# Small tracked robot base that also runs on wheels

## Who needs it and why
- A university research group drives its own sensors and experiments over floors, yards, gravel and dry grass.
- The group builds, alters and repairs the base itself. Ground and payload change from one experiment to the next.

## What it must do
- Run on tracks, on wheels, or on both together; change over with hand tools.
- Carry a 5 kg payload while driving, fixed anywhere along its length without drilling.
- On tracks, bear a 70 kg person (700 N) standing still anywhere on a deck that the group adds.
- Drive at 0.5 m/s on level ground.
- On tracks, climb a dry 25° slope with the payload.
- Turn on the spot in every form.
- Clear the ground by at least 45 mm.

## Size and mass
- Length: 600 mm at most on tracks, for the storage shelf.
- Width: 570 mm at most on tracks, for the laboratory aisles; 700 mm at most with wheels on, for doors.
- Mass: 16 kg at most on tracks, 20 kg with tracks and wheels.

## Power and control
- Its own 24 V battery, for 5 hours of indoor work at an average of 30 W.
- Charging without opening the machine.
- Commands by RS-232 from an outside computer, through a 5 mm cable that also carries the operator's stop circuit.
- A latching stop on the machine that cuts power to the drive.

## Environment
- Dry weather, dust and grit. No rain or standing water.

## Volume and cost
- 10 a year.
- A middle-priced product: cost matters, but less than easy repair and alteration.
- Processes and suppliers are open.

**Design reasoning**

## What the ground and the person ask

I size the drive for the heaviest case allowed: 16 kg plus 5 kg. With rolling resistance taken as a tenth of the weight, a 25° slope asks for 206 N × (sin 25° + 0.1 cos 25°) = 106 N.

The person sets the structure. Standing right over one axle, they put 700 N plus a quarter of the machine, about 740 N, on it.

## Tracks from stock belts

| Option | For | Against |
|---|---|---|
| Linked track | repaired link by link | at 20 mm a link, 126 links and their pins per robot |
| Double-sided toothed belt | bought endless; its outer teeth are the tread | needs flanges and a tensioner |

I take the belt: T10, 50 mm wide, 126 teeth, on two 56-tooth pulleys a side. That gives (126 − 56) × 10 / 2 = 350 mm between axles, and an axle 92.7 mm above the ground. An 80 mm frame centred on the axle then clears 50 mm under its cover screws. Pulleys of 48 teeth would leave 37 mm.

## A wall that takes everything in slots

The frame is four lengths of one 20 × 80 mm aluminium extrusion. A bent sheet box would be cheaper to start, but each new payload would need new holes. Stock 20 × 80 profile has its slots at 20 mm pitch, so none lies on the axle line, where the hubs must bolt and slide.

My section has one outer slot on that line, two inner slots 20 mm above and below it, and a top slot for payloads. The price is a die of its own for 16 m of bar a year.

With the person midway along one wall, the moment is 700 × 350 / 4 = 61 N m. Counting only the 4.5 mm left behind the slots, that is 61,000 / (4.5 × 80² / 6) = 13 MPa.

The track runs 62 mm outboard of the wall's middle, so 740 N twists the wall with 46 N m. This presses the top of the corner joint together and pulls its bottom apart. The steel corner holders therefore sit in the lower slots, 60 mm below the top edge: 46 / 0.060 = 765 N, or 19 MPa in a neck of 6.5 × 6.1 mm. In the upper slots the lever would be 20 mm and the pull three times as high.

## Overhung axles

A 42 mm bearing in the wall would cut into both inner slots, which start 11.5 mm from the axis. It sits in a hub outside instead, and the wall needs only an opening 20 mm high. One double-row bearing, 20 × 42 × 16, carries each axle. At 740 N and 38.5 mm from the bearing's middle, the 20 mm shaft sees 28.5 N m, or 36 MPa; 6061-T6 yields at about 240. The track's tension comes on top, but yield would take 740 × 240 / 36 = 4.9 kN in all.

The idler hubs slide 8 mm out and 12 mm in. Two M5 screws draw each one, and two M6 bolts lock it.

## Wheels that come off with one bolt

A longer fixed axle would make the base about 600 mm wide even on tracks, over the 570 mm limit. So each 200 mm pneumatic wheel has its own short shaft. Two dogs enter a slot across the axle's end and carry the torque; an M10 bolt, turned from outside with a T-handle key, holds the joint. The wheels' 100 mm radius lifts the tracks about 7 mm. On wheels alone, a narrow belt takes each track's place, so that all four wheels still drive.

## Motors, belts and torque

Two 42 mm planetary gearmotors lie crosswise, back to back. Each takes 108 mm of body and 38 mm from its face to the wall: 292 of the 300 mm inside.

Coupling them straight to the axles would save about 0.5 kg of pulleys and belts. I accept that mass: the belt keeps the axle's tilt away from the gearbox, and its pulleys can be changed for another ratio.

| Drive axle, each side | Value |
|---|---|
| Needed on the slope | 106 N × 0.089 m / 2 = 4.7 N m |
| Motor and gearhead | 5.35 N m rated, 7.8 N m at the current limit |
| Belt pull, 36-tooth pulleys | 5.35 / 0.0286 = 187 N |
| Gearbox's share of it | 187 × 14 / 32 = 82 N, with a second bearing at the shaft's end |
| Axle stub at the limit, bending and torsion | √(35² + 3 × 12²) = 41 MPa before belt tension |
| Key in the polyamide pulley | 535 N / (34 × 2.5) = 6.3 MPa, or 9.2 at the limit |

The rated point is half of stall, so it serves climbs and turns, not hours of pulling.

## Pieces for ten robots a year

| Pieces | Material | Process and what it asks |
|---|---|---|
| Frame profiles | 6061-T6 | extruded, sawn, milled; constant section |
| Hubs, tensioners, motor mounts, switch panel | 6061-T6 | milled from plate; few set-ups |
| Track and wheel shafts | 6061-T6 | turned from both ends, then milled |
| Track pulleys | PA6 | turned and hobbed; 0.4 mm end room for swelling |
| Corner holders, beam carriers | S235, zinc plated | milled; threads tapped in a jig |
| Slot nuts | S235, zinc plated | sawn from flat bar, tapped |
| Beams and link | 6061-T6 | sawn from flat bar, drilled |
| Covers, flange rings, motor plates, battery tray and straps | 5052-H32 | laser cut, some bent; edges deburred |
| Battery pads | foam | laser cut |
| Main board | FR4 | etched in four layers, soldered |

Belts, small pulleys, bearings, motors, wheels, keys, switches and signs are bought. No piece needs a mould.

## Battery, board and cables

A 25.2 V, 7.5 Ah pack holds 189 Wh. It is strapped to two of three cross beams, with the board beside it. Its straps stand 11 mm above the frame, so the lid rises 18 mm.

Each motor is limited to 4.5 A, which keeps the pair under the 10 A fuse. A relay cuts the motor supply; the stop button and the operator's circuit are both in its coil line. A resistor charges the motor supply's capacitors before the contact closes. The battery plug fits no other socket.

The button, main switch and charging socket share a panel in the far end. No lead crosses a moving joint. The command cable is clipped to two beams and leaves through an open notch, so the lid lifts off it.

## Building and opening it

1. Slide carriers and nuts into the side profiles, push in the ends with their holders, and lock the set screws.
2. Fit the beams, then the axle units and tensioners.
3. Fit the motor units and slide their mounts until the belts are taut.
4. Fit pulleys, tracks and outer flange rings, then tension the tracks.
5. Fit battery, board, panel and covers, and stick on the signs.

For service, the lid comes off after two screws and a 3 mm shift.

## Check against the brief

| Target | Verdict |
|---|---|
| Tracks, wheels or both, by hand tools | met; each wheel has one M10 bolt, each track eight outer ring screws and a tensioner |
| 5 kg payload, fixed anywhere | met; open top slots along both sides, the frame's full 500 mm, and a wall sees 49 / 700 × 13 = 0.9 MPa |
| 70 kg person on a deck | to be tested: shaft and corner neck hold by calculation, but the bearing's tilting load and the holders' grip in the end slots are not settled, and must be worked out before anyone stands on it |
| 0.5 m/s | met by calculation at 24 V: 0.61 m/s on tracks at 21 kg; at the battery's lowest 21 V, (63 − 6) / 60 × 0.56 m = 0.53 m/s rests on the guessed rolling resistance and is to be tested |
| 25° slope | torque met with the payload central, 4.7 of 5.35 N m; with all of it over one wall, that side carries 59% and needs 5.5 N m, above the rating but under the 7.8 N m limit; grip and motor heat to be tested, and the height at which a payload at the downhill end tips the base to be worked out |
| Turn on the spot | to be tested on tracks, where slipping one side takes up to 0.8 × 103 N × 0.089 m = 7.3 N m of the 7.8 N m limit, and on wheels, with or without the tracks, where it takes up to 0.8 × 123 N × 0.1 m = 9.8 N m; both are with the payload central, and all of it over one wall raises them to 8.6 and 10.9 N m; a turn takes less, 6.4 and 7.1 N m, as worked out below |
| 45 mm clearance | met under the frame, 50 mm on tracks and 57 mm on wheels; on wheels, the tracks or narrow belts beside them run only 7 or 10 mm above the ground, so higher stones strike them; this stays open until the group says whether the 45 mm counts there too, which would take wheels of 2 × (93 + 45) = 276 mm and stronger drives, since a turn would then take 7.1 × 276 / 200 = 9.8 N m |
| Length 600 mm | met, 543 mm with the idlers fully out |
| Width 570 / 700 mm | met, 513 / 617 mm |
| Mass 16 / 20 kg | met by estimate, 13 to 14 / 16 to 17 kg before the brakes named below; weigh the first one |
| 5 h at 30 W | met, 189 / 30 = 6.3 h, and 5.0 h from a pack worn to 80%; the draw itself to be tested |
| Charging, RS-232, stops | met in the wiring; the controller's software is still to be written and tested |
| Dry, dusty ground | to be tested; the bearings' own lips are the only seals |
| Middle price | not costed; the die, the made pieces and the bought parts have to be priced before release |

With the tracks simply taken off, only one axle would be driven. With weight W evenly spread and grip μ, its tyres would turn the base with at most 2 × μW/4 × 281 mm, while the idle pair resisted with 2 × μW/4 × 350 mm. So on wheels alone a T10 belt, 25 mm wide and toothed only inside, couples the two track pulleys of each side. It runs 10 mm above the ground, and even the motor's limit, 7.8 / 0.089 = 88 N, is light work for it: 88 / (12 × 25 × 2.5) = 0.12 MPa on twelve teeth.

With both axles driven, the grip in a steady turn lies on a line through the middle of the base. Only 175 / √(175² + 281²) = 0.53 of it loads the motors through tyres, and 0.62 through tracks. With rolling resistance and the payload over one wall, that is (0.53 + 0.1 / 0.8) × 10.9 = 7.1 N m and (0.62 + 0.1 / 0.8) × 8.6 = 6.4 N m, under the limit at a guessed grip of 0.8. The first also covers wheels alone, since the narrow belts weigh less than the tracks. It passes by less than a tenth, so it must be tried on the floor where the tyres grip best.

Other weak spots:
- There is no holding brake for slopes. A stop could let the base run downhill, so each drive needs a spring-applied brake that closes when the motor supply is cut and holds at least 206 N × sin 25° × 0.59 × 0.089 m = 4.6 N m at the axle. Its place beside the motors has to be worked out, and it adds mass. Holding on a slope is missed until then: the model below has no brakes yet, and its release waits for them.
- The lid takes no load, so the deck must stand on the side profiles. It must also end over the axles, since a person standing 128 N × 175 mm / 700 N = 32 mm beyond them tips a base of 13 kg. The manual gives both rules.
- Nobody should stand on the base while it is on wheels. A sign on each end of the frame says so, printed on the back of clear polycarbonate where grit cannot wear it off, and the manual says it too.
- Only 1.5 mm of shaft remains between the axle's keyway and its M10 thread, and 1.25 mm between the wheel shaft's keyway and its bore. The strength of both under bolt and key has to be worked out before release; an M8 bolt would leave 2.5 and 2 mm.

design.py (build123d, millimetres) builds the pieces and their assembly, and ends with product, the parts list, where each made piece names the folder of its shop programs. Its other words: bodies: what moves as one, the first standing still; joins: how the copies of a body hold; joints: a tree, each at 0 in the pose drawn; stops: copies that meet at the end of a range; couples: gears, screws, belts and cables; rolls: how it runs on the floor; cables: drawn only; order: each copy with the way it comes from, and how far; show: about six seconds of the product at work; along: threaded on before the wire is fixed; beside: lies by the product; carries: the load of its use; yearly: how many are made in a year; spec: the ratings, loads, sizes and flows of such a product; drives: what moves each axis; tools: tool points with their payload. Part 1 of 3:

FILE: design.py
"""Configurable tracked and wheeled robot base. x runs along the robot toward the driven axles, y to the left, z up."""
import math
from collections import namedtuple

from build123d import *


UP = (Align.CENTER, Align.CENTER, Align.MIN)
DOWN = (Align.CENTER, Align.CENTER, Align.MAX)
SIDES = (1, -1)  # left, right

# Metric screws
PITCH = {3: 0.5, 4: 0.7, 5: 0.8, 6: 1, 10: 1.5}
CLEAR = {3: 3.4, 4: 4.5, 5: 5.5, 6: 6.6, 10: 10.5}
BUTTON_HEAD = {3: (5.7, 1.65, 2), 4: (7.6, 2.2, 2.5), 5: (9.5, 2.75, 3), 6: (10.5, 3.3, 4), 10: (17.5, 5.5, 6)}  # ISO 7380: across, high, key
CAP_HEAD = {5: (8.5, 4), 6: (10, 5)}  # ISO 4762: across, key
LEAD_IN, EDGE_BREAK = 0.5, 0.3

# Tracks: double-sided T10 belts
TRACK_PITCH, TRACK_TEETH, TRACK_W = 10, 126, 50
TRACK_LAND, TRACK_BACK = 0.9, 1.1  # inside and outside the cords
TRACK_TOOTH_H, TRACK_TOOTH_BASE, TRACK_TOOTH_TIP = 2.5, 5.3, 3.5
PULLEY_TEETH = 56
PITCH_R = PULLEY_TEETH * TRACK_PITCH / math.tau
AXLE_Z = PITCH_R + TRACK_BACK + TRACK_TOOTH_H
WHEELBASE = (TRACK_TEETH - PULLEY_TEETH) * TRACK_PITCH / 2
DRIVE_X, IDLER_X = WHEELBASE / 2, -WHEELBASE / 2
TRACK_Y = 222
TENSION_OUT, TENSION_IN = 8, 12  # travel of the sliding hubs

# Frame profile
FRAME_L, FRAME_INSIDE = 500, 300
PROFILE_H, PROFILE_T, PROFILE_R = 80, 20, 0.8
SLOT_MOUTH, SLOT_LIP, SLOT_W, SLOT_DEEP = 6.5, 3, 17, 15.5
SLOT_BACK_R, SLOT_R = 5, 0.5
INNER_SLOT_Z = 20
TOP_SLOT_W, TOP_SLOT_DEEP = 11.4, 9.4  # takes slot 6 nuts
TONGUE = 6.1  # whatever runs in a slot's mouth
SHAFT_OPENING = 20
WALL_Y, END_X = FRAME_INSIDE / 2, FRAME_L / 2 - PROFILE_T
SIDE_Y = WALL_Y + PROFILE_T
FRAME_TOP, FRAME_BOTTOM = AXLE_Z + PROFILE_H / 2, AXLE_Z - PROFILE_H / 2
LOWER_SLOT = AXLE_Z - INNER_SLOT_Z
WINDOW_W, WINDOW_H, WINDOW_R = 110, 50, 7  # for the switch panel

# Corner holders, carriers and slot nuts
HOLDER_REACH, HOLDER_T, HOLDER_H, HOLDER_GAP, HOLDER_R = 36, 6.5, 16, 5.5, 4.5
HOLDER_SCREWS = (19, 30)
CARRIER_L, CARRIER_T, CARRIER_H, CARRIER_REACH, CARRIER_SCREW_X = 46, 5, 13, 16, 17.5
NUT_L, NUT_W, NUT_T = 14, 15.875, 6.35  # of 5/8 x 1/4 inch flat bar
LOCK_SCREW_L = 12

# Beams, of 1 x 1/4 inch flat bar
BEAM_W, BEAM_T, BEAM_L = 25.4, 6.35, 299
BEAM_XS = (-170, -80, -5)
BEAM_SCREW_X, BEAM_SCREW_IN = 6.5, 9.5
BEAM_ROW = 6  # tapped holes lie this far to each side of a beam's middle
BEAM_TOP = LOWER_SLOT + TONGUE / 2 + BEAM_T
LINK_PITCH = BEAM_XS[2] - BEAM_XS[1]
CLIP_SCREW_Y = 114

# Covers
COVER_T, COVER_R = 0.61, 0.8
LID_L, LID_W, LID_H = 462, 288, 18  # a dust cover; it stands between the side profiles' top slots, which take the payload
LID_SIDE_SLOPE, LID_NEAR_SLOPE = 60, 70
LID_FAR_SLOPE, LID_FOOT_X, LID_SCREW_Y = 80, 247, 100  # screwed foot at the far end
LID_HOOK, LID_HOOK_W, LID_HOOK_PLAY, LID_SHIFT = 4, 160, 0.4, 3  # a hook under the lip of the near end's top slot, and the shift that frees it
LID_CORNER_GAP, LID_SEAM, LID_NEAR_EDGE = 1.5, 0.8, 0.5  # relief at the top of each mitre, its gap at the bottom, and the near flange's gap over the frame
TETHER_D, TETHER_Y, TETHER_UP = 5, 97, 6.5
GROMMET_HOLE, GROMMET_D, GROMMET_FLANGE = 8, 12, 1.8
BOTTOM_INSET, BOTTOM_R = 2, 4
BOTTOM_SIDE_XS, BOTTOM_END_YS, BOTTOM_THREAD = (-210, -70, 70, 210), (-70, 70), 7

# Hubs and bearings, behind the pulleys
BEARING_ID, BEARING_OD, BEARING_W = 20, 42, 16  # 3004-2RS, double row
BEARING_INNER_D, BEARING_SEAL_D, BEARING_SEAT_D = 27, 36, BEARING_OD - 0.02  # N7 seat
HUB_FLANGE_D, HUB_FLANGE_T, HUB_BOSS_D, HUB_H = 70, 11, 52, 27
HUB_BOLT_X, HUB_EAR_W, HUB_BLEND = 38, 16, 4.5
HUB_FLOOR, HUB_SEAT_Z, HUB_BORE = 2, 5.5, 17
HUB_SPIGOT_D, HUB_RIB_H, HUB_RIB_X, HUB_RIB_L = 19.8, 2.5, 25, 15
HUB_LUG_X, HUB_LUG_H, HUB_LUG_R = 30, 65, 2
HUB_THREAD = 30
BORE_CLIP_T, BORE_GROOVE_D, BORE_GROOVE_W = 1.75, 44.5, 1.85  # DIN 472
SHAFT_CLIP_T, SHAFT_GROOVE_D, SHAFT_GROOVE_W = 1.2, 19, 1.3  # DIN 471

# Tensioners
TENSIONER_L, TENSIONER_W, TENSIONER_H, TENSIONER_R = 14, 15, 66, 1.5
TENSION_SCREW_Z, TENSION_SCREW_Y, TENSION_SCREW_L = 26, 6, 60
TENSION_BORE_D, TENSION_BORE_DEEP, TENSION_PLAY = 9.2, 5.5, 0.2  # a lock nut keeps each screw captive
TENSIONER_BORE_D, TENSIONER_BORE_DEEP, TENSIONER_TONGUE_GAP = 11, 8, 8.4
TENSIONER_X = -(FRAME_L - TENSIONER_L) / 2

# Track pulleys
PULLEY_OD, PULLEY_W = 176.4, 52
GROOVE_DEEP, GROOVE_MOUTH, GROOVE_FLOOR = 2.8, 6.3, 3.7  # T10
PULLEY_RECESS_D, PULLEY_BOSS_D, PULLEY_FILLET = 146, 58, 3
PULLEY_RECESS_OUT, PULLEY_RECESS_IN, PULLEY_BOSS_SUNK = 27, 10, 6
PULLEY_HOLES, PULLEY_HOLE_D, PULLEY_HOLE_PCD = 6, 20, 106
RING_OD, RING_ID, RING_SCREWS, RING_PCD, RING_THREAD = 181, 152, 4, 162, 10
SHEET_T, SHEET_R = 1.52, 1.6
PULLEY_Y = TRACK_Y - PULLEY_W / 2  # inner face
DRIVE_TURN, IDLER_TURN = 7 * 360 / PULLEY_TEETH, 4 * 360 / PULLEY_TEETH

# Shafts and keys
SEAT_D, SEAT_PLAY, COLLAR_D = 20, 0.03, 25
BEARING_GRIP, KEY_GRIP = 0.01, 0.02  # k6 seats, P9 keyways
STUB_D, STUB_END_Y, STUB_FILLET = 15, 120, 1.5
SHAFT_LAND, END_FLOAT = 1.6, 0.4  # washer or wheel shaft is clamped to the shaft's end, and the polyamide is left room to swell
Key = namedtuple("Key", "side length sunk room")  # DIN 6885 A: width and height, length, depth in the shaft, depth in the hub
AXLE_KEY, STUB_KEY, MOTOR_KEY = Key(6, 40, 3.5, 2.8), Key(5, 16, 3, 2.3), Key(4, 20, 2.5, 1.8)
AXLE_THREAD, AXLE_THREAD_L, AXLE_SCREW_L = 10, 40, 25
DOG_SLOT_W, DOG_SLOT_DEEP = 6, 4  # across the track shaft's end, for the wheel shaft's dogs
WASHER_D, WASHER_BORE, WASHER_T = 30, 10.5, 2.5  # ISO 7093
# Places along a track shaft, from its inner end
SHAFT_SEAT_Z = SIDE_Y + HUB_SEAT_Z - STUB_END_Y
SHAFT_STEP_Z = SHAFT_SEAT_Z - SHAFT_GROOVE_W - SHAFT_LAND
SHAFT_COLLAR_Z = SHAFT_SEAT_Z + BEARING_W
SHAFT_PULLEY_Z = PULLEY_Y + PULLEY_BOSS_SUNK - STUB_END_Y
SHAFT_L = PULLEY_Y + PULLEY_W + END_FLOAT - STUB_END_Y
SHAFT_KEY_Z = (SHAFT_PULLEY_Z + SHAFT_L) / 2

# Loose wheels, 200 x 50 nominal
TYRE_D, TYRE_W, TYRE_SIPES = 200, 54, 80
RIM_D, RIM_BED_D, RIM_W, RIM_BED_W, RIM_DISH_D, RIM_WEB = 112, 96, 52, 42, 88, 10
RIM_BOSS_D, RIM_BOSS_L, RIM_BOSS_TOP, RIM_EDGE_R = 44, 46, 28, 4  # the boss stands out on the robot's side
RIM_RIBS, RIM_RIB_T, RIM_RIB_INNER = 8, 3, 30  # the ribs fall from the flanges toward the boss, where they are this wide
WHEEL_COLLAR_L, WHEEL_SHAFT_END, WHEEL_SEAT_L = 5, 3, RIM_BOSS_L + END_FLOAT
DOG_D, DOG_W, DOG_H = 19, DOG_SLOT_W - 0.1, 3.5  # two dogs carry the wheel's torque
WHEEL_BOLT_L = 90  # through the wheel shaft, and tightened from outside with the T-handle key
WHEEL_PLACES = ((-176, -372, 10), (189, -393, 25), (-199, 380, 0), (151, 393, 15))  # x, y, turn
WHEEL_BELT_W, WHEEL_BELT_PLACES = 25, ((-400, -235), (400, 0))  # in the tracks' place on wheels alone; x, y
T_KEY_PLACE, T_KEY_TURN = (400, -100), 90
T_KEY_L, T_KEY_AF, T_KEY_HANDLE_L, T_KEY_HANDLE_D = 200, 6, 116, 8

# Gearmotors and their belts
MOTOR_D, GEARBOX_L, CAN_L, ENCODER_D, ENCODER_L = 42, 44, 54, 38, 10
MOTOR_PILOT_D, MOTOR_PILOT_H, MOTOR_PCD, MOTOR_THREAD = 22, 2.5, 33, 8
MOTOR_SHAFT_D, MOTOR_SHAFT_L = 12, 35
MOTOR_FACE_Y = 112
BELT_PITCH, BELT_TEETH, BELT_W, BELT_LAND, BELT_BACK = 5, 70, 15, 0.57, 1.17  # HTD 5M
BELT_TOOTH = ((0.58, 1.94), (1.07, 1.61), (1.44, 0.97), (1.8, 0))  # half a tooth: along, deep
SMALL_TEETH, SMALL_OD, SMALL_FACE, SMALL_FLANGE_D, SMALL_FLANGE_T = 36, 56.15, 17, 62, 1.5
SMALL_GROOVE_DEEP, SMALL_GROOVE_W = 2.16, 3.25
SMALL_L = SMALL_FACE + 2 * SMALL_FLANGE_T
MOTOR_KEY_Z = STUB_END_Y + SMALL_L / 2 - MOTOR_FACE_Y
BELT_CENTRES = (BELT_TEETH - SMALL_TEETH) * BELT_PITCH / 2
MOTOR_X = DRIVE_X - BELT_CENTRES

# Motor mounts: a bearing in the foot carries the end of the motor's shaft, so that the belt pulls between two bearings
END_BEARING_OD, END_BEARING_W, END_BEARING_INNER_D, END_BEARING_SEAL_D = 24, 6, 15.8, 20.5  # 6901-2RS
END_SEAT_D, END_SEAT_Z = END_BEARING_OD - 0.02, MOTOR_SHAFT_L - END_BEARING_W  # N7 seat
MOUNT_H, MOUNT_FOOT_T, MOUNT_R, MOUNT_BOSS_D = 56, 5, 6, 32
MOUNT_SCREW_XS, MOUNT_EDGE = (-50, 42), 8  # from the motor's axis
MOUNT_WALL_X, MOUNT_WALL_T, MOUNT_THREAD = -38, 10, 14
MOUNT_L, MOUNT_X = MOUNT_SCREW_XS[1] - MOUNT_SCREW_XS[0] + 2 * MOUNT_EDGE, sum(MOUNT_SCREW_XS) / 2
MOUNT_OFFSET = WALL_Y - MOTOR_FACE_Y
PLATE_T, PLATE_R, PLATE_PILOT_D, PLATE_SCREW_PITCH = 4.76, 2, MOTOR_PILOT_D + 0.3, 20

# Battery, board and switches
BATTERY_X = (BEAM_XS[0] + BEAM_XS[1]) / 2 - BEAM_ROW
BATTERY_SIZE, BATTERY_R = (68, 135, 57), 3  # 21 cells of size 18650 and their protection board, in a shrunk sleeve
BATTERY_LEAD, BATTERY_LEAD_Y, BATTERY_LEAD_Z = (3, 12, 6), -18, 48  # the boot where its leads come out
STRAP_W, STRAP_Y, STRAP_PLAY, STRAP_SCREW_X = 20, 40, 0.5, (BEAM_XS[1] - BEAM_XS[0]) / 2
TRAY_L, TRAY_W, TRAY_LIP = BATTERY_SIZE[1] + 2 * (SHEET_T + STRAP_PLAY), 2 * (STRAP_SCREW_X + BEAM_ROW), 9  # the lips pass under the board's edge
PAD_L, PAD_T, PAD_SQUEEZED = 60, 3, 2
BOARD_L, BOARD_W, BOARD_T, BOARD_R, BOARD_HOLE = 88, 152, 1.6, 3, 4.3
BOARD_X, BOARD_SCREW_YS, STANDOFF_H, STANDOFF_STUD = (BEAM_XS[1] + BEAM_XS[2]) / 2 + BEAM_ROW, (29.5, 70), 10, 6
BOARD_Z = BEAM_TOP + STANDOFF_H
# Sockets on the board: x, y of the middle; all rows run along y
POWER_SOCKETS = {"switch": (-36, 2), "charger": (-4, -21), "left motor": (36, 42), "right motor": (36, -42)}
SIGNAL_SOCKETS = {"left encoder": (38, 17), "right encoder": (38, -17), "tether": (-38, 54)}
POWER_PLUG, SIGNAL_PLUG = (8.6, 12.2, 22), (5.8, 12.4, 10)
STOP_SOCKET, STOP_PLUG, STOP_PLUG_PITCH = (38, 0), (5.8, 7.4, 10), 2.5  # JST XH of two poles, so that no encoder's plug goes onto the stop loop's 24 V
BATTERY_SOCKET, BATTERY_PLUG, BATTERY_PLUG_PITCH = (-36, -18), (5.2, 10.2, 20), 5  # XT30, which fits no other socket, so that the supply cannot be reversed
BATTERY_PLUG_BEVEL, BATTERY_PLUG_CUP, BATTERY_PLUG_HOLE = 1.5, 2.8, 1.8  # the bevels on its minus side, its solder cups, and the board's holes for its pins
PANEL_W, PANEL_H, PANEL_T, PANEL_R, PANEL_SCREW_Y = 146, 62, 5, 4, 64
PANEL_BOSS_H, PANEL_PLAY, PANEL_WALL, PANEL_FLOOR = 9, 0.2, 3, 2  # the boss lifts the whole stop button's head out of the frame, and leaves it just behind the tracks' front
STOP_HOLE, SWITCH_Y, CHARGER_Y, CHARGER_HOLE = 16.2, 36, -36, 12.2
CLIP_T, CLIP_W, CLIP_HOLE_X = 1.2, 10, 10.5
SIGN_L, SIGN_H, SIGN_T, SIGN_R, SIGN_Y, SIGN_UP = 80, 30, 0.5, 3, 104, 21  # beside the panel's window and above the outer slot

# Stop button, main switch and charging socket, to their data sheets
EMERGENCY_STOP_D = 16  # threaded body in the hole
EMERGENCY_STOP_COLLAR = 20  # collar diameter
EMERGENCY_STOP_COLLAR_H = 5  # collar height
EMERGENCY_STOP_HEAD = 30  # mushroom head diameter
EMERGENCY_STOP_HEAD_H = 14  # head height
EMERGENCY_STOP_RISE = 27  # head's top above the panel, without a key
EMERGENCY_STOP_TRAVEL = 4  # travel to the latch
EMERGENCY_STOP_KEY_D = 0  # lock barrel in the head, 0 for twist release
EMERGENCY_STOP_PANEL = 2  # panel thickness that it is drawn for
EMERGENCY_STOP_MAX_PANEL = 3.5  # thickest panel
EMERGENCY_STOP_NUT = 20  # fixing ring diameter
EMERGENCY_STOP_NUT_H = 4  # fixing ring height
EMERGENCY_STOP_DEEP = 28  # depth behind the panel's front, without solder tabs
EMERGENCY_STOP_BLOCK_W = 8.8  # width of one contact block
EMERGENCY_STOP_BLOCK_L = 17.8  # length of the contact blocks
EMERGENCY_STOP_BLOCKS = 2  # contact blocks side by side
EMERGENCY_STOP_SCREW = 0  # head of a terminal screw, turned from behind (0: solder tabs)
EMERGENCY_STOP_TERM_W = 2.8  # solder tab's width (0: screw terminals)
EMERGENCY_STOP_TERM_T = 0.5  # solder tab's thickness
EMERGENCY_STOP_TERM_L = 6  # solder tab's length
ROUND_ROCKER_SWITCH_HOLE = 23  # hole in the panel
ROUND_ROCKER_SWITCH_BEZEL = 26  # bezel's diameter
ROUND_ROCKER_SWITCH_LIP = 2.2  # bezel's height above the panel
ROUND_ROCKER_SWITCH_PANEL_MIN = 0.8  # thinnest panel
ROUND_ROCKER_SWITCH_PANEL_MAX = 2.5  # thickest panel
ROUND_ROCKER_SWITCH_DEPTH = 17  # body behind the panel's front, without terminals
ROUND_ROCKER_SWITCH_BALL = 19.2  # rocker's diameter
ROUND_ROCKER_SWITCH_TIP = 10  # rocker's tilt to either side
ROUND_ROCKER_SWITCH_TABS = [(0, -3.5), (0, 3.5)]  # terminals' places
ROUND_ROCKER_SWITCH_TAB = 6.3  # terminals' width
ROUND_ROCKER_SWITCH_TAB_T = 0.8  # terminals' thickness
ROUND_ROCKER_SWITCH_TAB_L = 8  # terminals' length
CHARGE_SOCKET_RING = 2  # pins on the circle
CHARGE_SOCKET_MID = 0  # pins in the middle, 0 or 1
CHARGE_SOCKET_PC = 5.4  # pins' circle
CHARGE_SOCKET_PIND = 1  # pin diameter
CHARGE_SOCKET_THREAD = 12  # thread, pitch 1 mm
CHARGE_SOCKET_FRONT = 9.5  # from the panel's back to the front end
CHARGE_SOCKET_FLANGE = 15  # flange diameter
CHARGE_SOCKET_FT = 2  # flange thickness
CHARGE_SOCKET_REAR = 12  # diameter behind the flange
CHARGE_SOCKET_BACK = 6.5  # from the panel's back to the insert's end
CHARGE_SOCKET_CUP = 3.5  # length of the solder cups
CHARGE_SOCKET_L = 19.5  # length overall
CHARGE_SOCKET_INSIDE = 9.6  # bore for the plug
CHARGE_SOCKET_NUT = 14  # nut across flats
CHARGE_SOCKET_NUTT = 2  # nut thickness

# Middle lines of the bent pieces; the lid's heights are from the frame's top
LID_TOP_Z, LID_HOOK_Z = LID_H - COVER_T / 2, -SLOT_LIP - LID_HOOK_PLAY - COVER_T / 2
LID_EDGE_Z = COVER_T / 2 * math.cos(math.radians(LID_SIDE_SLOPE))


def lid_reach(top, slope, z):
    """How far from the lid's middle a flange stands at height z; top is the lid's length or width."""
    return top / 2 + (LID_TOP_Z - z) / math.tan(math.radians(slope))


LID_SIDE_Y, LID_HEEL_X = lid_reach(LID_W, LID_SIDE_SLOPE, LID_EDGE_Z), -lid_reach(LID_L, LID_NEAR_SLOPE, LID_HOOK_Z)
LID_ACROSS = [(-LID_SIDE_Y, LID_EDGE_Z), (-LID_W / 2, LID_TOP_Z), (LID_W / 2, LID_TOP_Z), (LID_SIDE_Y, LID_EDGE_Z)]
LID_ALONG = [(LID_HEEL_X + LID_HOOK, LID_HOOK_Z), (LID_HEEL_X, LID_HOOK_Z), (-LID_L / 2, LID_TOP_Z), (LID_L / 2, LID_TOP_Z),
             (lid_reach(LID_L, LID_FAR_SLOPE, COVER_T / 2), COVER_T / 2), (LID_FOOT_X, COVER_T / 2)]
# Mitres: y, z of an end flange's slanted edge, and x, z round a side flange
LID_END_OUTLINE = [(LID_W / 2 - LID_CORNER_GAP, LID_H - LID_CORNER_GAP), (lid_reach(LID_W, LID_SIDE_SLOPE, LID_CORNER_GAP) - LID_SEAM, LID_CORNER_GAP)]
LID_SIDE_OUTLINE = [(LID_CORNER_GAP - LID_L / 2, LID_H - LID_CORNER_GAP), (LID_SEAM - lid_reach(LID_L, LID_NEAR_SLOPE, 0), 0),
                    (lid_reach(LID_L, LID_FAR_SLOPE, 0) - LID_SEAM, 0), (LID_L / 2 - LID_CORNER_GAP, LID_H - LID_CORNER_GAP)]
GROMMET_X = -lid_reach(LID_L, LID_NEAR_SLOPE, TETHER_UP)
TRAY_LINE = [(-(TRAY_L - SHEET_T) / 2, TRAY_LIP), (-(TRAY_L - SHEET_T) / 2, SHEET_T / 2), ((TRAY_L - SHEET_T) / 2, SHEET_T / 2), ((TRAY_L - SHEET_T) / 2, TRAY_LIP)]
STRAP_WALL, STRAP_TOP = (BATTERY_SIZE[0] + SHEET_T) / 2 + STRAP_PLAY, BATTERY_SIZE[2] + PAD_SQUEEZED + SHEET_T / 2
STRAP_LINE = [(-TRAY_W / 2, SHEET_T / 2), (-STRAP_WALL, SHEET_T / 2), (-STRAP_WALL, STRAP_TOP), (STRAP_WALL, STRAP_TOP), (STRAP_WALL, SHEET_T / 2), (TRAY_W / 2, SHEET_T / 2)]

# Hole patterns
BEAM_END_HOLES = [(a * BEAM_SCREW_X, s * (WALL_Y - BEAM_SCREW_IN)) for s in SIDES for a in SIDES]
BEAM_THREADS = [(x, s * y) for x, y in ((0, BEAM_SCREW_X), (-BEAM_ROW, STRAP_Y), *[(BEAM_ROW, y) for y in BOARD_SCREW_YS], (0, CLIP_SCREW_Y)) for s in SIDES]
LINK_HOLES = [(a * LINK_PITCH / 2, s * BEAM_SCREW_X) for a in SIDES for s in SIDES]
TRAY_HOLES = [(a * STRAP_SCREW_X, s * STRAP_Y) for s in SIDES for a in SIDES]
BOARD_HOLES = [(a * LINK_PITCH / 2, s * y) for a in SIDES for s in SIDES for y in BOARD_SCREW_YS]
BOTTOM_HOLES = [(x, s * (WALL_Y + PROFILE_T / 2)) for s in SIDES for x in BOTTOM_SIDE_XS] + [(s * (END_X + PROFILE_T / 2), y) for s in SIDES for y in BOTTOM_END_YS]
LID_HOLES = [(END_X + PROFILE_T / 2, s * LID_SCREW_Y) for s in SIDES]
MOTOR_HOLES = [tuple(spot.position)[:2] for spot in PolarLocations(MOTOR_PCD / 2, 4, 45)]
MOUNT_HOLES = [(x, a * INNER_SLOT_Z) for x in MOUNT_SCREW_XS for a in SIDES]
PLATE_HOLES = [(MOUNT_WALL_X, k * PLATE_SCREW_PITCH) for k in (-1, 0, 1)]
RING_HOLES = [tuple(spot.position)[:2] for spot in PolarLocations(RING_PCD / 2, RING_SCREWS)]
PANEL_HOLES = [(s * PANEL_SCREW_Y, a * INNER_SLOT_Z) for s in SIDES for a in SIDES]
PANEL_CUTOUTS = (((0, 0), STOP_HOLE), ((SWITCH_Y, 0), ROUND_ROCKER_SWITCH_HOLE), ((CHARGER_Y, 0), CHARGER_HOLE))
PANEL_BOSS = (WINDOW_W - 2 * PANEL_PLAY, WINDOW_H - 2 * PANEL_PLAY, WINDOW_R)  # length, width, corner
PANEL_HOLLOW = (WINDOW_W - 2 * PANEL_WALL, WINDOW_H - 2 * PANEL_WALL, WINDOW_R)
OPENING_X, OPENING_TRAVEL = IDLER_X + (TENSION_IN - TENSION_OUT) / 2, TENSION_OUT + TENSION_IN


def bent_section(line, thickness, radius):
    """The edge view of a sheet bent along a middle line."""
    with BuildSketch() as section:
        with BuildLine():
            FilletPolyline(*line, radius=radius + thickness / 2)
        trace(line_width=thickness)
    return section.sketch


# ---------------------------------------------------------------- Frame

def profile_section():
    """The extrusion: one slot outside (+x), two inside and one on top."""
    with BuildSketch() as slot:
        with Locations((-SLOT_LIP, 0)):
            Rectangle(SLOT_DEEP - SLOT_LIP, SLOT_W, align=(Align.MAX, Align.CENTER))
        back, front = slot.vertices().group_by(Axis.X)
        fillet(back, SLOT_BACK_R)
        fillet(front, SLOT_R)
        Rectangle(2 * SLOT_LIP + 1, SLOT_MOUTH)
    with BuildSketch() as section:
        RectangleRounded(PROFILE_T, PROFILE_H, PROFILE_R)
        with Locations((PROFILE_T / 2, 0), *[Location((-PROFILE_T / 2, s * INNER_SLOT_Z), 180) for s in SIDES]):
            add(slot.sketch, mode=Mode.SUBTRACT)
        with Locations((0, PROFILE_H / 2 - (SLOT_LIP + TOP_SLOT_DEEP) / 2)):
            RectangleRounded(TOP_SLOT_W, TOP_SLOT_DEEP - SLOT_LIP, SLOT_R, mode=Mode.SUBTRACT)
        with Locations((0, PROFILE_H / 2)):
            Rectangle(SLOT_MOUTH, 2 * SLOT_LIP + 1, mode=Mode.SUBTRACT)
    return section.sketch


def profile(length, threads):
    """A length of the extrusion along x, its outer face toward +y, tapped underneath for the bottom cover."""
    with BuildPart() as bar:
        with BuildSketch(Plane.YZ):
            add(profile_section())
        extrude(amount=length / 2, both=True)
        with Locations(*[(x, 0, -PROFILE_H / 2) for x in threads]):
            Cylinder(4 / 2, BOTTOM_THREAD, align=UP, mode=Mode.SUBTRACT)
    return bar.part


def make_side_profile_left():
    with BuildPart() as side:
        add(profile(FRAME_L, BOTTOM_SIDE_XS))
        with BuildSketch(Plane.XZ):
            with Locations((DRIVE_X, 0)):
                Circle(SHAFT_OPENING / 2)
            with Locations((OPENING_X, 0)):
                SlotCenterToCenter(OPENING_TRAVEL, SHAFT_OPENING)
        extrude(amount=PROFILE_T, both=True, mode=Mode.SUBTRACT)
    return side.part


def make_side_profile_right():
    with BuildPart() as side:
        add(make_side_profile_left())
        mirror(about=Plane.XZ, mode=Mode.REPLACE)
    return side.part


def make_near_end_profile():
    return profile(FRAME_INSIDE, BOTTOM_END_YS)


def make_far_end_profile():
    with BuildPart() as end:
        add(profile(FRAME_INSIDE, BOTTOM_END_YS))
        with BuildSketch(Plane.XZ):
            RectangleRounded(WINDOW_W, WINDOW_H, WINDOW_R)
        extrude(amount=PROFILE_T, both=True, mode=Mode.SUBTRACT)
    return end.part


def holder_outline():
    back = -SLOT_LIP - HOLDER_T
    with BuildSketch() as outline:
        Polygon((back, back), (HOLDER_REACH, back), (HOLDER_REACH, -SLOT_LIP), (-SLOT_LIP, -SLOT_LIP), (-SLOT_LIP, HOLDER_REACH), (back, HOLDER_REACH), align=None)
        fillet(outline.vertices().filter_by(lambda v: v.X == v.Y == -SLOT_LIP), HOLDER_R)
    return outline.sketch


def make_corner_holder():
    """Origin in the frame's inside corner; the leg along x lies in the side profile, the other in the end profile."""
    with BuildPart() as holder:
        extrude(holder_outline(), amount=HOLDER_H / 2, both=True)
        with Locations(*[(0, -SLOT_LIP, s * (TONGUE + HOLDER_H) / 2) for s in SIDES]):  # the neck passes the side profile's lips
            Box(4 * HOLDER_T, SLOT_LIP + HOLDER_GAP, HOLDER_H, align=(Align.CENTER, Align.MIN, Align.CENTER), mode=Mode.SUBTRACT)
        with Locations(*[Location((u, 0, 0), (90, 0, 0)) for u in HOLDER_SCREWS], *[Location((0, u, 0), (0, -90, 0)) for u in HOLDER_SCREWS]):
            Cylinder(5 / 2, SLOT_DEEP, align=UP, mode=Mode.SUBTRACT)
    return holder.part


def make_beam_carrier():
    """Origin on the wall's face in the middle of the slot; the tongue points along +z."""
    with BuildPart() as carrier:
        with BuildSketch(Plane.XY.offset(-SLOT_LIP)):
            Rectangle(CARRIER_L, CARRIER_H)
            with GridLocations(2 * CARRIER_SCREW_X, 0, 2, 1):
                Circle(5 / 2, mode=Mode.SUBTRACT)
        extrude(amount=-CARRIER_T)
        with BuildSketch(Plane.XY.offset(-SLOT_LIP)):
            Rectangle(BEAM_W, TONGUE)
        extrude(amount=SLOT_LIP + CARRIER_REACH)
        with Locations(*[Location((a * BEAM_SCREW_X, 0, BEAM_SCREW_IN), (90, 0, 0)) for a in SIDES]):
            Cylinder(4 / 2, TONGUE, mode=Mode.SUBTRACT)
    return carrier.part


def make_slot_nut():
    with BuildPart() as nut:
        Box(NUT_L, NUT_W, NUT_T, align=DOWN)
        Hole(6 / 2)
    return nut.part


def make_beam():
    with BuildPart() as beam:
        Box(BEAM_W, BEAM_L, BEAM_T, align=DOWN)
        with Locations(*BEAM_END_HOLES):
            Hole(CLEAR[4] / 2)
        with Locations(*BEAM_THREADS):
            Hole(4 / 2)
    return beam.part


def make_beam_link():
    with BuildPart() as link:
        Box(LINK_PITCH + BEAM_W, BEAM_W, BEAM_T, align=DOWN)
        with Locations(*LINK_HOLES):
            Hole(CLEAR[4] / 2)
    return link.part


def make_lid():
    """Origin in the middle of the frame's top."""
    (top_y, top_z), (knee_y, knee_z) = LID_END_OUTLINE
    half = [(top_y, LID_H + 1), (top_y, top_z), (knee_y, knee_z), (knee_y, -TOP_SLOT_DEEP)]
    with BuildPart() as sides:
        with BuildSketch(Plane.YZ):
            add(bent_section(LID_ACROSS, COVER_T, COVER_R))
        extrude(amount=LID_FOOT_X, both=True)
        with BuildSketch(Plane.XZ):  # mitred to the sloping ends
            Polygon((LID_SIDE_OUTLINE[0][0], LID_H + 1), *LID_SIDE_OUTLINE, (LID_SIDE_OUTLINE[-1][0], LID_H + 1), align=None)
        extrude(amount=SIDE_Y, both=True, mode=Mode.INTERSECT)
    with BuildPart() as lid:
        with BuildSketch(Plane.XZ):
            add(bent_section(LID_ALONG, COVER_T, COVER_R))
        extrude(amount=SIDE_Y, both=True)
        with BuildSketch(Plane.YZ):  # mitred to the sloping sides
            Polygon(*half[::-1], *[(-y, z) for y, z in half], align=None)
        extrude(amount=FRAME_L, both=True, mode=Mode.INTERSECT)
        with BuildSketch(Plane.XY.offset(LID_NEAR_EDGE)):  # only the hook goes down into the slot
            with Locations((LID_HEEL_X, 0)):
                Rectangle(PROFILE_T, 2 * SIDE_Y)
                Rectangle(PROFILE_T, LID_HOOK_W, mode=Mode.SUBTRACT)
        extrude(amount=-TOP_SLOT_DEEP, mode=Mode.SUBTRACT)
        add(sides.part)
        with BuildSketch(Plane(Location((GROMMET_X, TETHER_Y, TETHER_UP), (0, -LID_NEAR_SLOPE, 0)))):  # open notch, so that the lid lifts off the tether
            with Locations((-GROMMET_HOLE / 2, 0)):
                SlotCenterToCenter(GROMMET_HOLE, GROMMET_HOLE)
        extrude(amount=COVER_T, both=True, mode=Mode.SUBTRACT)
        with Locations(*LID_HOLES):
            Cylinder(CLEAR[4] / 2, 4 * COVER_T, mode=Mode.SUBTRACT)
    return lid.part


def make_bottom_cover():
    with BuildPart() as cover:
        with BuildSketch():
            RectangleRounded(FRAME_L - 2 * BOTTOM_INSET, 2 * (SIDE_Y - BOTTOM_INSET), BOTTOM_R)
            with Locations(*BOTTOM_HOLES):
                Circle(CLEAR[4] / 2, mode=Mode.SUBTRACT)
        extrude(amount=COVER_T)
    return cover.part


# ---------------------------------------------------------------- Hubs and tensioners

def oval(middle_d, ear_d, ear_x):
    """A round middle joined to two round ears by tangents."""
    big, small = middle_d / 2, ear_d / 2
    slant = math.acos((big - small) / ear_x)
    high, low = (big * math.cos(slant), big * math.sin(slant)), (ear_x + small * math.cos(slant), small * math.sin(slant))
    with BuildSketch() as outline:
        with BuildLine():
            ThreePointArc((low[0], -low[1]), (ear_x + small, 0), low)
            Line(low, high)
            ThreePointArc(high, (0, big), (-high[0], high[1]))
            Line((-high[0], high[1]), (-low[0], low[1]))
            ThreePointArc((-low[0], low[1]), (-ear_x - small, 0), (-low[0], -low[1]))
            Line((-low[0], -low[1]), (-high[0], -high[1]))
            ThreePointArc((-high[0], -high[1]), (0, -big), (high[0], -high[1]))
            Line((high[0], -high[1]), (low[0], -low[1]))
        make_face()
    return outline.sketch


def hub_outline(lugs):
    with BuildSketch() as outline:
        add(oval(HUB_FLANGE_D, HUB_EAR_W, HUB_BOLT_X))
        if lugs:  # flat faces for the tension screws
            Rectangle(HUB_LUG_X, HUB_LUG_H, align=(Align.MAX, Align.CENTER))
            fillet(outline.vertices().filter_by(lambda v: v.X < 0 and math.hypot(v.X, v.Y) < HUB_BOLT_X), HUB_BLEND)
            fillet(outline.vertices().filter_by(lambda v: math.dist((v.X, abs(v.Y)), (-HUB_LUG_X, HUB_LUG_H / 2)) < 0.01), HUB_LUG_R)
    return outline.sketch


def hub_guide():
    """The spigot that sits in the shaft opening, and two ribs that run in the outer slot."""
    with BuildSketch() as guide:
        Circle(HUB_SPIGOT_D / 2)
        with GridLocations(2 * HUB_RIB_X, 0, 2, 1):
            SlotOverall(HUB_RIB_L, TONGUE)
    return guide.sketch


def hub(lugs):
    """Origin on the profile's outer face; the axle points along +z."""
    with BuildPart() as body:
        extrude(hub_outline(lugs), amount=HUB_FLANGE_T)
        Cylinder(HUB_BOSS_D / 2, HUB_H, align=UP)
        extrude(hub_guide(), amount=-HUB_RIB_H)
        with Locations((0, 0, HUB_SEAT_Z)):
            Cylinder(BEARING_SEAT_D / 2, HUB_H, align=UP, mode=Mode.SUBTRACT)
        chamfer(body.edges().group_by(Axis.Z)[-1], LEAD_IN)
        with Locations((0, 0, HUB_SEAT_Z + BEARING_W)):
            Cylinder(BORE_GROOVE_D / 2, BORE_GROOVE_W, align=UP, mode=Mode.SUBTRACT)
        with Locations((0, 0, HUB_FLOOR)):
            Cylinder(BEARING_SEAL_D / 2, HUB_SEAT_Z, align=UP, mode=Mode.SUBTRACT)
        Hole(HUB_BORE / 2)
        with GridLocations(2 * HUB_BOLT_X, 0, 2, 1):
            Hole(CLEAR[6] / 2)
        if lugs:
            with Locations(*[Location((-HUB_LUG_X, s * TENSION_SCREW_Z, TENSION_SCREW_Y), (0, 90, 0)) for s in SIDES]):
                Cylinder(5 / 2, HUB_THREAD, align=UP, mode=Mode.SUBTRACT)
    return body.part


def make_fixed_hub():
    return hub(lugs=False)


def make_sliding_hub():
    return hub(lugs=True)


def make_tensioner():
    """Origin on the profile's outer face, +z outward."""
    with BuildPart() as block:
        with BuildSketch():
            RectangleRounded(TENSIONER_L, TENSIONER_H, TENSIONER_R)
        extrude(amount=TENSIONER_W)
        chamfer(block.edges().group_by(Axis.Z)[-1], EDGE_BREAK)
        with BuildSketch():  # tongue in the outer slot
            Rectangle(TENSIONER_L, TONGUE)
            Rectangle(TENSIONER_TONGUE_GAP, TONGUE, mode=Mode.SUBTRACT)
        extrude(amount=-HUB_RIB_H)
        with Locations((0, 0, TENSIONER_W)):
            CounterBoreHole(CLEAR[6] / 2, TENSIONER_BORE_D / 2, TENSIONER_BORE_DEEP)
        with Locations(*[Location((-TENSIONER_L / 2, s * TENSION_SCREW_Z, TENSION_SCREW_Y), (0, -90, 0)) for s in SIDES]):
            CounterBoreHole(CLEAR[5] / 2, TENSION_BORE_D / 2, TENSION_BORE_DEEP)
    return block.part


def inner_ring(bore, outside, width, edge):
    with BuildPart() as ring:
        Cylinder(outside / 2, width, align=UP)
        Hole(bore / 2)
        chamfer(ring.edges().filter_by(GeomType.CIRCLE).group_by(SortBy.RADIUS)[0], edge)
    return ring.part


def outer_ring(inner_d, seal_d, outside, width, edge):
    with BuildPart() as ring:
        Cylinder(outside / 2, width, align=UP)
        chamfer(ring.edges().filter_by(GeomType.CIRCLE), edge)
        with Locations((0, 0, 0), (0, 0, width)):  # the seals lie below the faces
            Cylinder(seal_d / 2, 2 * edge, mode=Mode.SUBTRACT)
        Hole(inner_d / 2 + 0.05)
    return ring.part


def make_bearing_inner_ring():
    return inner_ring(BEARING_ID, BEARING_INNER_D, BEARING_W, LEAD_IN)


def make_bearing_outer_ring():
    return outer_ring(BEARING_INNER_D, BEARING_SEAL_D, BEARING_OD, BEARING_W, LEAD_IN)


def make_shaft_circlip():
    """DIN 471 20 x 1.2, sprung into its groove."""
    inner, width, lug, gap = SHAFT_GROOVE_D / 2, 2.6, 4, 3.6
    with BuildPart() as ring:
        with BuildSketch():
            with Locations((0, 0.2 * width)):
                Circle(inner + 0.8 * width)
            Rectangle(gap + 2 * lug, inner + lug, align=(Align.CENTER, Align.MAX))
            Circle(inner + lug, mode=Mode.INTERSECT)
            Circle(inner, mode=Mode.SUBTRACT)
            Rectangle(gap, 2 * inner, align=(Align.CENTER, Align.MAX), mode=Mode.SUBTRACT)
            with PolarLocations(inner + lug / 2, 2, -110, 40, endpoint=True):
                Circle(1, mode=Mode.SUBTRACT)
        extrude(amount=SHAFT_CLIP_T)
    return ring.part


def make_bore_circlip():
    """DIN 472 42 x 1.75, sprung into its groove."""
    outer, width, lug, gap = BORE_GROOVE_D / 2, 4.1, 5.9, 7.1
    with BuildPart() as ring:
        with BuildSketch():
            Circle(outer)
            with Locations((0, -0.2 * width)):
                Circle(outer - 0.8 * width, mode=Mode.SUBTRACT)
            with Locations((0, lug / 2 - outer)):
                Rectangle(gap + 2 * lug, lug)
            Circle(outer, mode=Mode.INTERSECT)
            Rectangle(gap, outer, align=(Align.CENTER, Align.MAX), mode=Mode.SUBTRACT)
            with PolarLocations(outer - lug / 2, 2, -108, 36, endpoint=True):
                Circle(1.25, mode=Mode.SUBTRACT)
        extrude(amount=BORE_CLIP_T)
    return ring.part


# ---------------------------------------------------------------- Shafts, track pulleys and tracks

def keyway(d, z, key):
    """A closed keyway on the +x side of a shaft along z."""
    with BuildPart() as way:
        with BuildSketch(Plane.YZ.offset(d / 2 - key.sunk)):
            with Locations((0, z)):
                SlotOverall(key.length - KEY_GRIP, key.side - KEY_GRIP, rotation=90)
        extrude(amount=key.side)
    return way.part


def make_track_shaft():
    """From its inner end along +z: stub for the belt pulley, bearing seat, collar, seat of the track pulley."""
    steps = ((0, SHAFT_STEP_Z, STUB_D - SEAT_PLAY), (SHAFT_STEP_Z, SHAFT_COLLAR_Z, BEARING_ID + BEARING_GRIP),
             (SHAFT_COLLAR_Z, SHAFT_PULLEY_Z, COLLAR_D), (SHAFT_PULLEY_Z, SHAFT_L, SEAT_D - SEAT_PLAY))
    with BuildPart() as shaft:
        for start, end, d in steps:
            with Locations((0, 0, start)):
                Cylinder(d / 2, end - start, align=UP)
        fillet(shaft.edges().filter_by(GeomType.CIRCLE).group_by(Axis.Z)[1].sort_by(SortBy.RADIUS)[0], STUB_FILLET)
        rims = shaft.edges().filter_by(GeomType.CIRCLE).filter_by(Plane.XY).group_by(Axis.Z)
        chamfer([rims[0][0], rims[2].sort_by(SortBy.RADIUS)[-1], rims[-1][0]], LEAD_IN)
        with BuildSketch(Plane.XY.offset(SHAFT_SEAT_Z)):
            Circle(COLLAR_D / 2)
            Circle(SHAFT_GROOVE_D / 2, mode=Mode.SUBTRACT)
        extrude(amount=-SHAFT_GROOVE_W, mode=Mode.SUBTRACT)
        with Locations((0, 0, SHAFT_L)):
            Hole(AXLE_THREAD / 2, AXLE_THREAD_L)
            Box(DOG_SLOT_W, COLLAR_D, DOG_SLOT_DEEP, align=DOWN, mode=Mode.SUBTRACT)
        add(keyway(SEAT_D, SHAFT_KEY_Z, AXLE_KEY), mode=Mode.SUBTRACT)
        add(keyway(STUB_D, SMALL_L / 2, STUB_KEY), mode=Mode.SUBTRACT)
    return shaft.part


def make_wheel_shaft():
    """Origin where the collar meets the wheel. The bolt draws the collar against the track shaft's end, and the dogs into its slot."""
    with BuildPart() as shaft:
        with BuildSketch(Plane.XY.offset(WHEEL_COLLAR_L)):
            Circle(DOG_D / 2)
            Rectangle(DOG_W, COLLAR_D, mode=Mode.INTERSECT)
        extrude(amount=DOG_H)
        chamfer(shaft.edges().group_by(Axis.Z)[-1], LEAD_IN)
        Cylinder(COLLAR_D / 2, WHEEL_COLLAR_L, align=UP)
        Cylinder((SEAT_D - SEAT_PLAY) / 2, WHEEL_SEAT_L + WHEEL_SHAFT_END, align=DOWN)
        Hole(CLEAR[AXLE_THREAD] / 2)
        rims = shaft.edges().filter_by(GeomType.CIRCLE)
        chamfer(rims.group_by(Axis.Z)[0] + [rims.group_by(SortBy.RADIUS)[-1].sort_by(Axis.Z)[-1]], LEAD_IN)
        with BuildSketch(Plane.XY.offset(-WHEEL_SEAT_L)):
            Circle(COLLAR_D / 2)
            Circle(SHAFT_GROOVE_D / 2, mode=Mode.SUBTRACT)
        extrude(amount=-SHAFT_GROOVE_W, mode=Mode.SUBTRACT)
        add(keyway(SEAT_D, -RIM_BOSS_L / 2, AXLE_KEY), mode=Mode.SUBTRACT)
    return shaft.part


def parallel_key(key):
    """Round-ended, lying along x with its underside on z = 0."""
    with BuildPart() as bar:
        with BuildSketch():
            SlotOverall(key.length, key.side)
        extrude(amount=key.side)
        chamfer(bar.faces().sort_by(Axis.Z)[0].edges() + bar.faces().sort_by(Axis.Z)[-1].edges(), EDGE_BREAK)
    return bar.part


def make_axle_key():
    return parallel_key(AXLE_KEY)


def make_stub_key():
    return parallel_key(STUB_KEY)


def make_motor_key():
    return parallel_key(MOTOR_KEY)


def make_track_pulley():
    """Origin on the inner face, +z outward."""
    tip = PULLEY_OD / 2
    with BuildPart() as pulley:
        with BuildSketch():
            Circle(tip)
            with PolarLocations(tip - GROOVE_DEEP, PULLEY_TEETH):
                flare = (GROOVE_MOUTH - GROOVE_FLOOR) / 2
                Polygon((0, GROOVE_FLOOR / 2), (0, -GROOVE_FLOOR / 2), (2 * GROOVE_DEEP, -GROOVE_MOUTH / 2 - flare), (2 * GROOVE_DEEP, GROOVE_MOUTH / 2 + flare), align=None, mode=Mode.SUBTRACT)
        extrude(amount=PULLEY_W)
        with BuildSketch(Plane.XZ):  # a recess in each face
            for z, deep in ((0, PULLEY_RECESS_IN), (PULLEY_W, PULLEY_RECESS_OUT)):
                with Locations(((PULLEY_RECESS_D + PULLEY_BOSS_D) / 4, z)):
                    RectangleRounded((PULLEY_RECESS_D - PULLEY_BOSS_D) / 2, 2 * deep, PULLEY_FILLET)
        revolve(axis=Axis.Z, mode=Mode.SUBTRACT)
        Cylinder(PULLEY_BOSS_D / 2 + 1, PULLEY_BOSS_SUNK, align=UP, mode=Mode.SUBTRACT)
        Hole(SEAT_D / 2)
        chamfer(pulley.edges().filter_by(GeomType.CIRCLE).group_by(SortBy.RADIUS)[1].filter_by(lambda e: abs(e.radius - SEAT_D / 2) < 0.01), LEAD_IN)
        Box(SEAT_D / 2 + AXLE_KEY.room, AXLE_KEY.side, PULLEY_W, align=(Align.MIN, Align.CENTER, Align.MIN), mode=Mode.SUBTRACT)
        with PolarLocations(PULLEY_HOLE_PCD / 2, PULLEY_HOLES):
            Hole(PULLEY_HOLE_D / 2)
        with Locations((0, 0, 0), (0, 0, PULLEY_W)):
            with Locations(*RING_HOLES):
                Cylinder(3 / 2, 2 * RING_THREAD, mode=Mode.SUBTRACT)
    return pulley.part

def make_flange_ring():
    with BuildPart() as ring:
        with BuildSketch():
            Circle(RING_OD / 2)
            Circle(RING_ID / 2, mode=Mode.SUBTRACT)
            with Locations(*RING_HOLES):
                Circle(CLEAR[3] / 2, mode=Mode.SUBTRACT)
        extrude(amount=SHEET_T)
    return ring.part


def on_loop(s, h, radius, centres):
    """The point s along a belt's pitch line, clockwise from the top of the pulley at -x, and h outside it."""
    half = centres + math.pi * radius
    way, s = (1, s % (2 * half)) if s % (2 * half) < half else (-1, s % half)
    turn = max(s - centres, 0) / radius
    return way * (min(s, centres) - centres / 2 + (radius + h) * math.sin(turn)), way * (radius + h) * math.cos(turn)


def toothed_loop(teeth, pitch, half_tooth, radius, centres):
    tooth = [(-u, h) for u, h in half_tooth[::-1]] + half_tooth
    return [on_loop(k * pitch + u, h, radius, centres) for k in range(teeth) for u, h in tooth][::-1]


def make_track():
    with BuildPart() as track:
        with BuildSketch():
            for way, land, mode in ((1, TRACK_BACK, Mode.ADD), (-1, TRACK_LAND, Mode.SUBTRACT)):
                tooth = [(TRACK_TOOTH_TIP / 2, way * (land + TRACK_TOOTH_H)), (TRACK_TOOTH_BASE / 2, way * land)]
                Polygon(*toothed_loop(TRACK_TEETH, TRACK_PITCH, tooth, PITCH_R, WHEELBASE), align=None, mode=mode)
        extrude(amount=TRACK_W / 2, both=True)
    return track.part


def make_axle_washer():
    with BuildPart() as washer:
        Cylinder(WASHER_D / 2, WASHER_T, align=UP)
        Hole(WASHER_BORE / 2)
    return washer.part


# ---------------------------------------------------------------- Loose wheels and key

def make_tyre():
    r, w, rim, bed = TYRE_D / 2, TYRE_W / 2, RIM_D / 2, RIM_BED_W / 2
    flank, shoulder, crown = (0.75 * r, w), (0.94 * r, 0.68 * w), (r, 0)
    with BuildPart() as tyre:
        with BuildSketch(Plane.XZ):
            with BuildLine():
                Polyline((RIM_BED_D / 2, 0), (RIM_BED_D / 2, bed), (rim, bed))
                TangentArc(flank, (rim, bed), tangent=(-1, 0))
                edge = TangentArc(flank, shoulder, tangent=(1, 0))
                TangentArc(crown, shoulder, tangent=(0, 1))
                mirror(about=Plane.XZ)
            make_face()
            with Locations(*[(r - 0.02 * z * z, s * z) for z in (3.5, 10.5) for s in SIDES]):  # tread grooves
                Rectangle(4, 1.6, mode=Mode.SUBTRACT)
        revolve(axis=Axis.Z)
        with BuildPart(mode=Mode.PRIVATE) as sipe:  # across each shoulder
            with BuildSketch(Plane.XZ):
                with BuildLine():
                    ThreePointArc(*[edge.position_at(u) + Vector(0, -1.5) * u for u in (0.25, 0.6, 1)])
                    Polyline(edge.position_at(1) + Vector(0, -1.5), (r, shoulder[1] - 1.5), (r, w + 1), (edge.position_at(0.25).X, w + 1), edge.position_at(0.25) + Vector(0, -0.375))
                make_face()
            extrude(amount=1.2, both=True)
            mirror(about=Plane.XY)
        with PolarLocations(0, TYRE_SIPES):
            add(sipe.part, mode=Mode.SUBTRACT)
    return tyre.part


def make_rim():
    with BuildPart() as rim:
        Cylinder(RIM_BED_D / 2, RIM_BED_W)
        with Locations(*[(0, 0, s * (RIM_W + RIM_BED_W) / 4) for s in SIDES]):
            Cylinder(RIM_D / 2, (RIM_W - RIM_BED_W) / 2)
        with BuildSketch(Plane.XY.offset(RIM_WEB / 2), Plane.XY.offset(-RIM_W - RIM_WEB / 2)):
            Circle(RIM_DISH_D / 2)
        extrude(amount=RIM_W, mode=Mode.SUBTRACT)
        ends = rim.edges().group_by(Axis.Z)
        fillet(ends[0] + ends[-1], RIM_EDGE_R)
        with Locations((0, 0, RIM_BOSS_TOP)):
            Cylinder(RIM_BOSS_D / 2, RIM_BOSS_L, align=DOWN)
        with BuildPart(mode=Mode.PRIVATE) as rib:
            with BuildSketch(Plane.XZ):
                half = [(RIM_BOSS_D / 2 - 1, RIM_RIB_INNER / 2), (RIM_DISH_D / 2 + 1, RIM_W / 2 - RIM_EDGE_R)]
                Polygon(*[(r, -z) for r, z in half], *half[::-1], align=None)
            extrude(amount=RIM_RIB_T / 2, both=True)
        with PolarLocations(0, RIM_RIBS):
            add(rib.part)
        Hole(SEAT_D / 2)
        Box(SEAT_D / 2 + AXLE_KEY.room, AXLE_KEY.side, 2 * RIM_BOSS_TOP, align=(Align.MIN, Align.CENTER, Align.CENTER), mode=Mode.SUBTRACT)
    return rim.part


def make_wheel_belt():
    """Couples the two axles of a side when the base runs on wheels alone."""
    tooth = [(TRACK_TOOTH_TIP / 2, -TRACK_LAND - TRACK_TOOTH_H), (TRACK_TOOTH_BASE / 2, -TRACK_LAND)]
    with BuildPart() as belt:
        with BuildSketch():
            SlotCenterToCenter(WHEELBASE, 2 * (PITCH_R + TRACK_BACK))
            Polygon(*toothed_loop(TRACK_TEETH, TRACK_PITCH, tooth, PITCH_R, WHEELBASE), align=None, mode=Mode.SUBTRACT)
        extrude(amount=WHEEL_BELT_W)
    return belt.part


def make_t_handle_key():
    with BuildPart() as tool:
        Cylinder(T_KEY_HANDLE_D / 2, T_KEY_HANDLE_L, rotation=(90, 0, 0))
        fillet(tool.edges().filter_by(GeomType.CIRCLE), T_KEY_HANDLE_D / 4)
        with BuildSketch(Plane.YZ):
            RegularPolygon(T_KEY_AF / 2, 6, major_radius=False)
        extrude(amount=T_KEY_L)
    return tool.part


# ---------------------------------------------------------------- Drives; a motor's origin is on its face, the shaft along +z

def make_gearbox():
    with BuildPart() as box:
        Cylinder(MOTOR_D / 2, GEARBOX_L, align=DOWN)
        chamfer(box.edges().filter_by(GeomType.CIRCLE), LEAD_IN)
        Cylinder(MOTOR_PILOT_D / 2, MOTOR_PILOT_H, align=UP)
        with Locations(*MOTOR_HOLES):
            Hole(4 / 2, MOTOR_THREAD)
        Cylinder(MOTOR_SHAFT_D / 2 + 0.05, 4 * MOTOR_THREAD, mode=Mode.SUBTRACT)
    return box.part


def make_motor():
    with BuildPart() as motor:
        with Locations((0, 0, -GEARBOX_L)):
            Cylinder(MOTOR_D / 2, CAN_L, align=DOWN)
        fillet(motor.edges().filter_by(GeomType.CIRCLE), 1)
    return motor.part


def make_encoder():
    with BuildPart() as cap:
        with Locations((0, 0, -GEARBOX_L - CAN_L)):
            Cylinder(ENCODER_D / 2, ENCODER_L, align=DOWN)
            fillet(cap.edges().group_by(Axis.Z)[0], 1)
            with Locations((-ENCODER_D / 2, 0, -ENCODER_L / 2)):  # plug for the motor's and the encoder's leads
                Box(ENCODER_L, ENCODER_D / 2, ENCODER_L - 3)
    return cap.part


def make_motor_shaft():
    with BuildPart() as shaft:
        with Locations((0, 0, MOTOR_SHAFT_L)):
            Cylinder((MOTOR_SHAFT_D - SEAT_PLAY) / 2, MOTOR_SHAFT_L + 2 * MOTOR_THREAD, align=DOWN)
        chamfer(shaft.edges().group_by(Axis.Z)[-1], LEAD_IN)
        add(keyway(MOTOR_SHAFT_D, MOTOR_KEY_Z, MOTOR_KEY), mode=Mode.SUBTRACT)
    return shaft.part


def make_motor_plate():
    """Carries the gearbox. Its screws to the mount are tightened last, when the end bearing has centred the shaft."""
    with BuildPart() as plate:
        with BuildSketch() as outline:
            Rectangle(MOUNT_WALL_T / 2 - MOUNT_WALL_X, MOUNT_H, align=(Align.MAX, Align.CENTER))
            fillet(outline.vertices().group_by(Axis.X)[0], PLATE_R)
            Circle(MOUNT_H / 2)
        extrude(amount=PLATE_T)
        Hole(PLATE_PILOT_D / 2)
        with Locations(*MOTOR_HOLES):
            Hole(CLEAR[4] / 2)
        with Locations(*PLATE_HOLES):
            Hole(CLEAR[5] / 2)
    return plate.part


def make_motor_mount():
    """A foot that slides on the side profile's inner slots, with a boss for the end bearing and a wall for the motor's plate."""
    with BuildPart() as mount:
        with BuildSketch(Plane.XY.offset(MOUNT_OFFSET)):
            with Locations((MOUNT_X, 0)):
                RectangleRounded(MOUNT_L, MOUNT_H, MOUNT_R)
            with Locations(*MOUNT_HOLES):
                Circle(CLEAR[6] / 2, mode=Mode.SUBTRACT)
        extrude(amount=-MOUNT_FOOT_T)
        with Locations((0, 0, END_SEAT_Z)):
            Cylinder(MOUNT_BOSS_D / 2, MOUNT_OFFSET - END_SEAT_Z, align=UP)
            Cylinder(END_SEAT_D / 2, END_BEARING_W, align=UP, mode=Mode.SUBTRACT)
        chamfer(mount.edges().group_by(Axis.Z)[0], EDGE_BREAK)
        Hole(END_BEARING_SEAL_D / 2)
        with Locations((MOUNT_WALL_X, 0, PLATE_T)):
            Box(MOUNT_WALL_T, MOUNT_H, MOUNT_OFFSET - PLATE_T, align=UP)
        with Locations(*[(x, y, PLATE_T) for x, y in PLATE_HOLES]):
            Cylinder(5 / 2, MOUNT_THREAD, align=UP, mode=Mode.SUBTRACT)
    return mount.part


def make_end_bearing_inner_ring():
    return inner_ring(MOTOR_SHAFT_D, END_BEARING_INNER_D, END_BEARING_W, EDGE_BREAK)


def make_end_bearing_outer_ring():
    return outer_ring(END_BEARING_INNER_D, END_BEARING_SEAL_D, END_BEARING_OD, END_BEARING_W, EDGE_BREAK)


def small_pulley(bore, key):
    """HTD 5M, flanged and without a hub, from z = 0; its set screw lies over the keyway, along +x."""
    with BuildPart() as pulley:
        with BuildSketch(Plane.XY.offset(SMALL_FLANGE_T)):
            Circle(SMALL_OD / 2)
            with PolarLocations(SMALL_OD / 2, SMALL_TEETH, 180 / SMALL_TEETH):
                SlotOverall(2 * SMALL_GROOVE_DEEP, SMALL_GROOVE_W, mode=Mode.SUBTRACT)
        extrude(amount=SMALL_FACE)
        with Locations((0, 0, 0), (0, 0, SMALL_FLANGE_T + SMALL_FACE)):
            Cylinder(SMALL_FLANGE_D / 2, SMALL_FLANGE_T, align=UP)
        Hole(bore / 2)
        chamfer(pulley.edges().filter_by(GeomType.CIRCLE).filter_by(lambda e: abs(e.radius - bore / 2) < 0.01), LEAD_IN)
        Box(bore / 2 + key.room, key.side, SMALL_L, align=(Align.MIN, Align.CENTER, Align.MIN), mode=Mode.SUBTRACT)
        with Locations(Location((0, 0, SMALL_L / 2), (0, 90, 0))):
            Cylinder(5 / 2, SMALL_OD, align=UP, mode=Mode.SUBTRACT)
    return pulley.part


def make_motor_pulley():
    return small_pulley(MOTOR_SHAFT_D, MOTOR_KEY)


def make_shaft_pulley():
    return small_pulley(STUB_D, STUB_KEY)
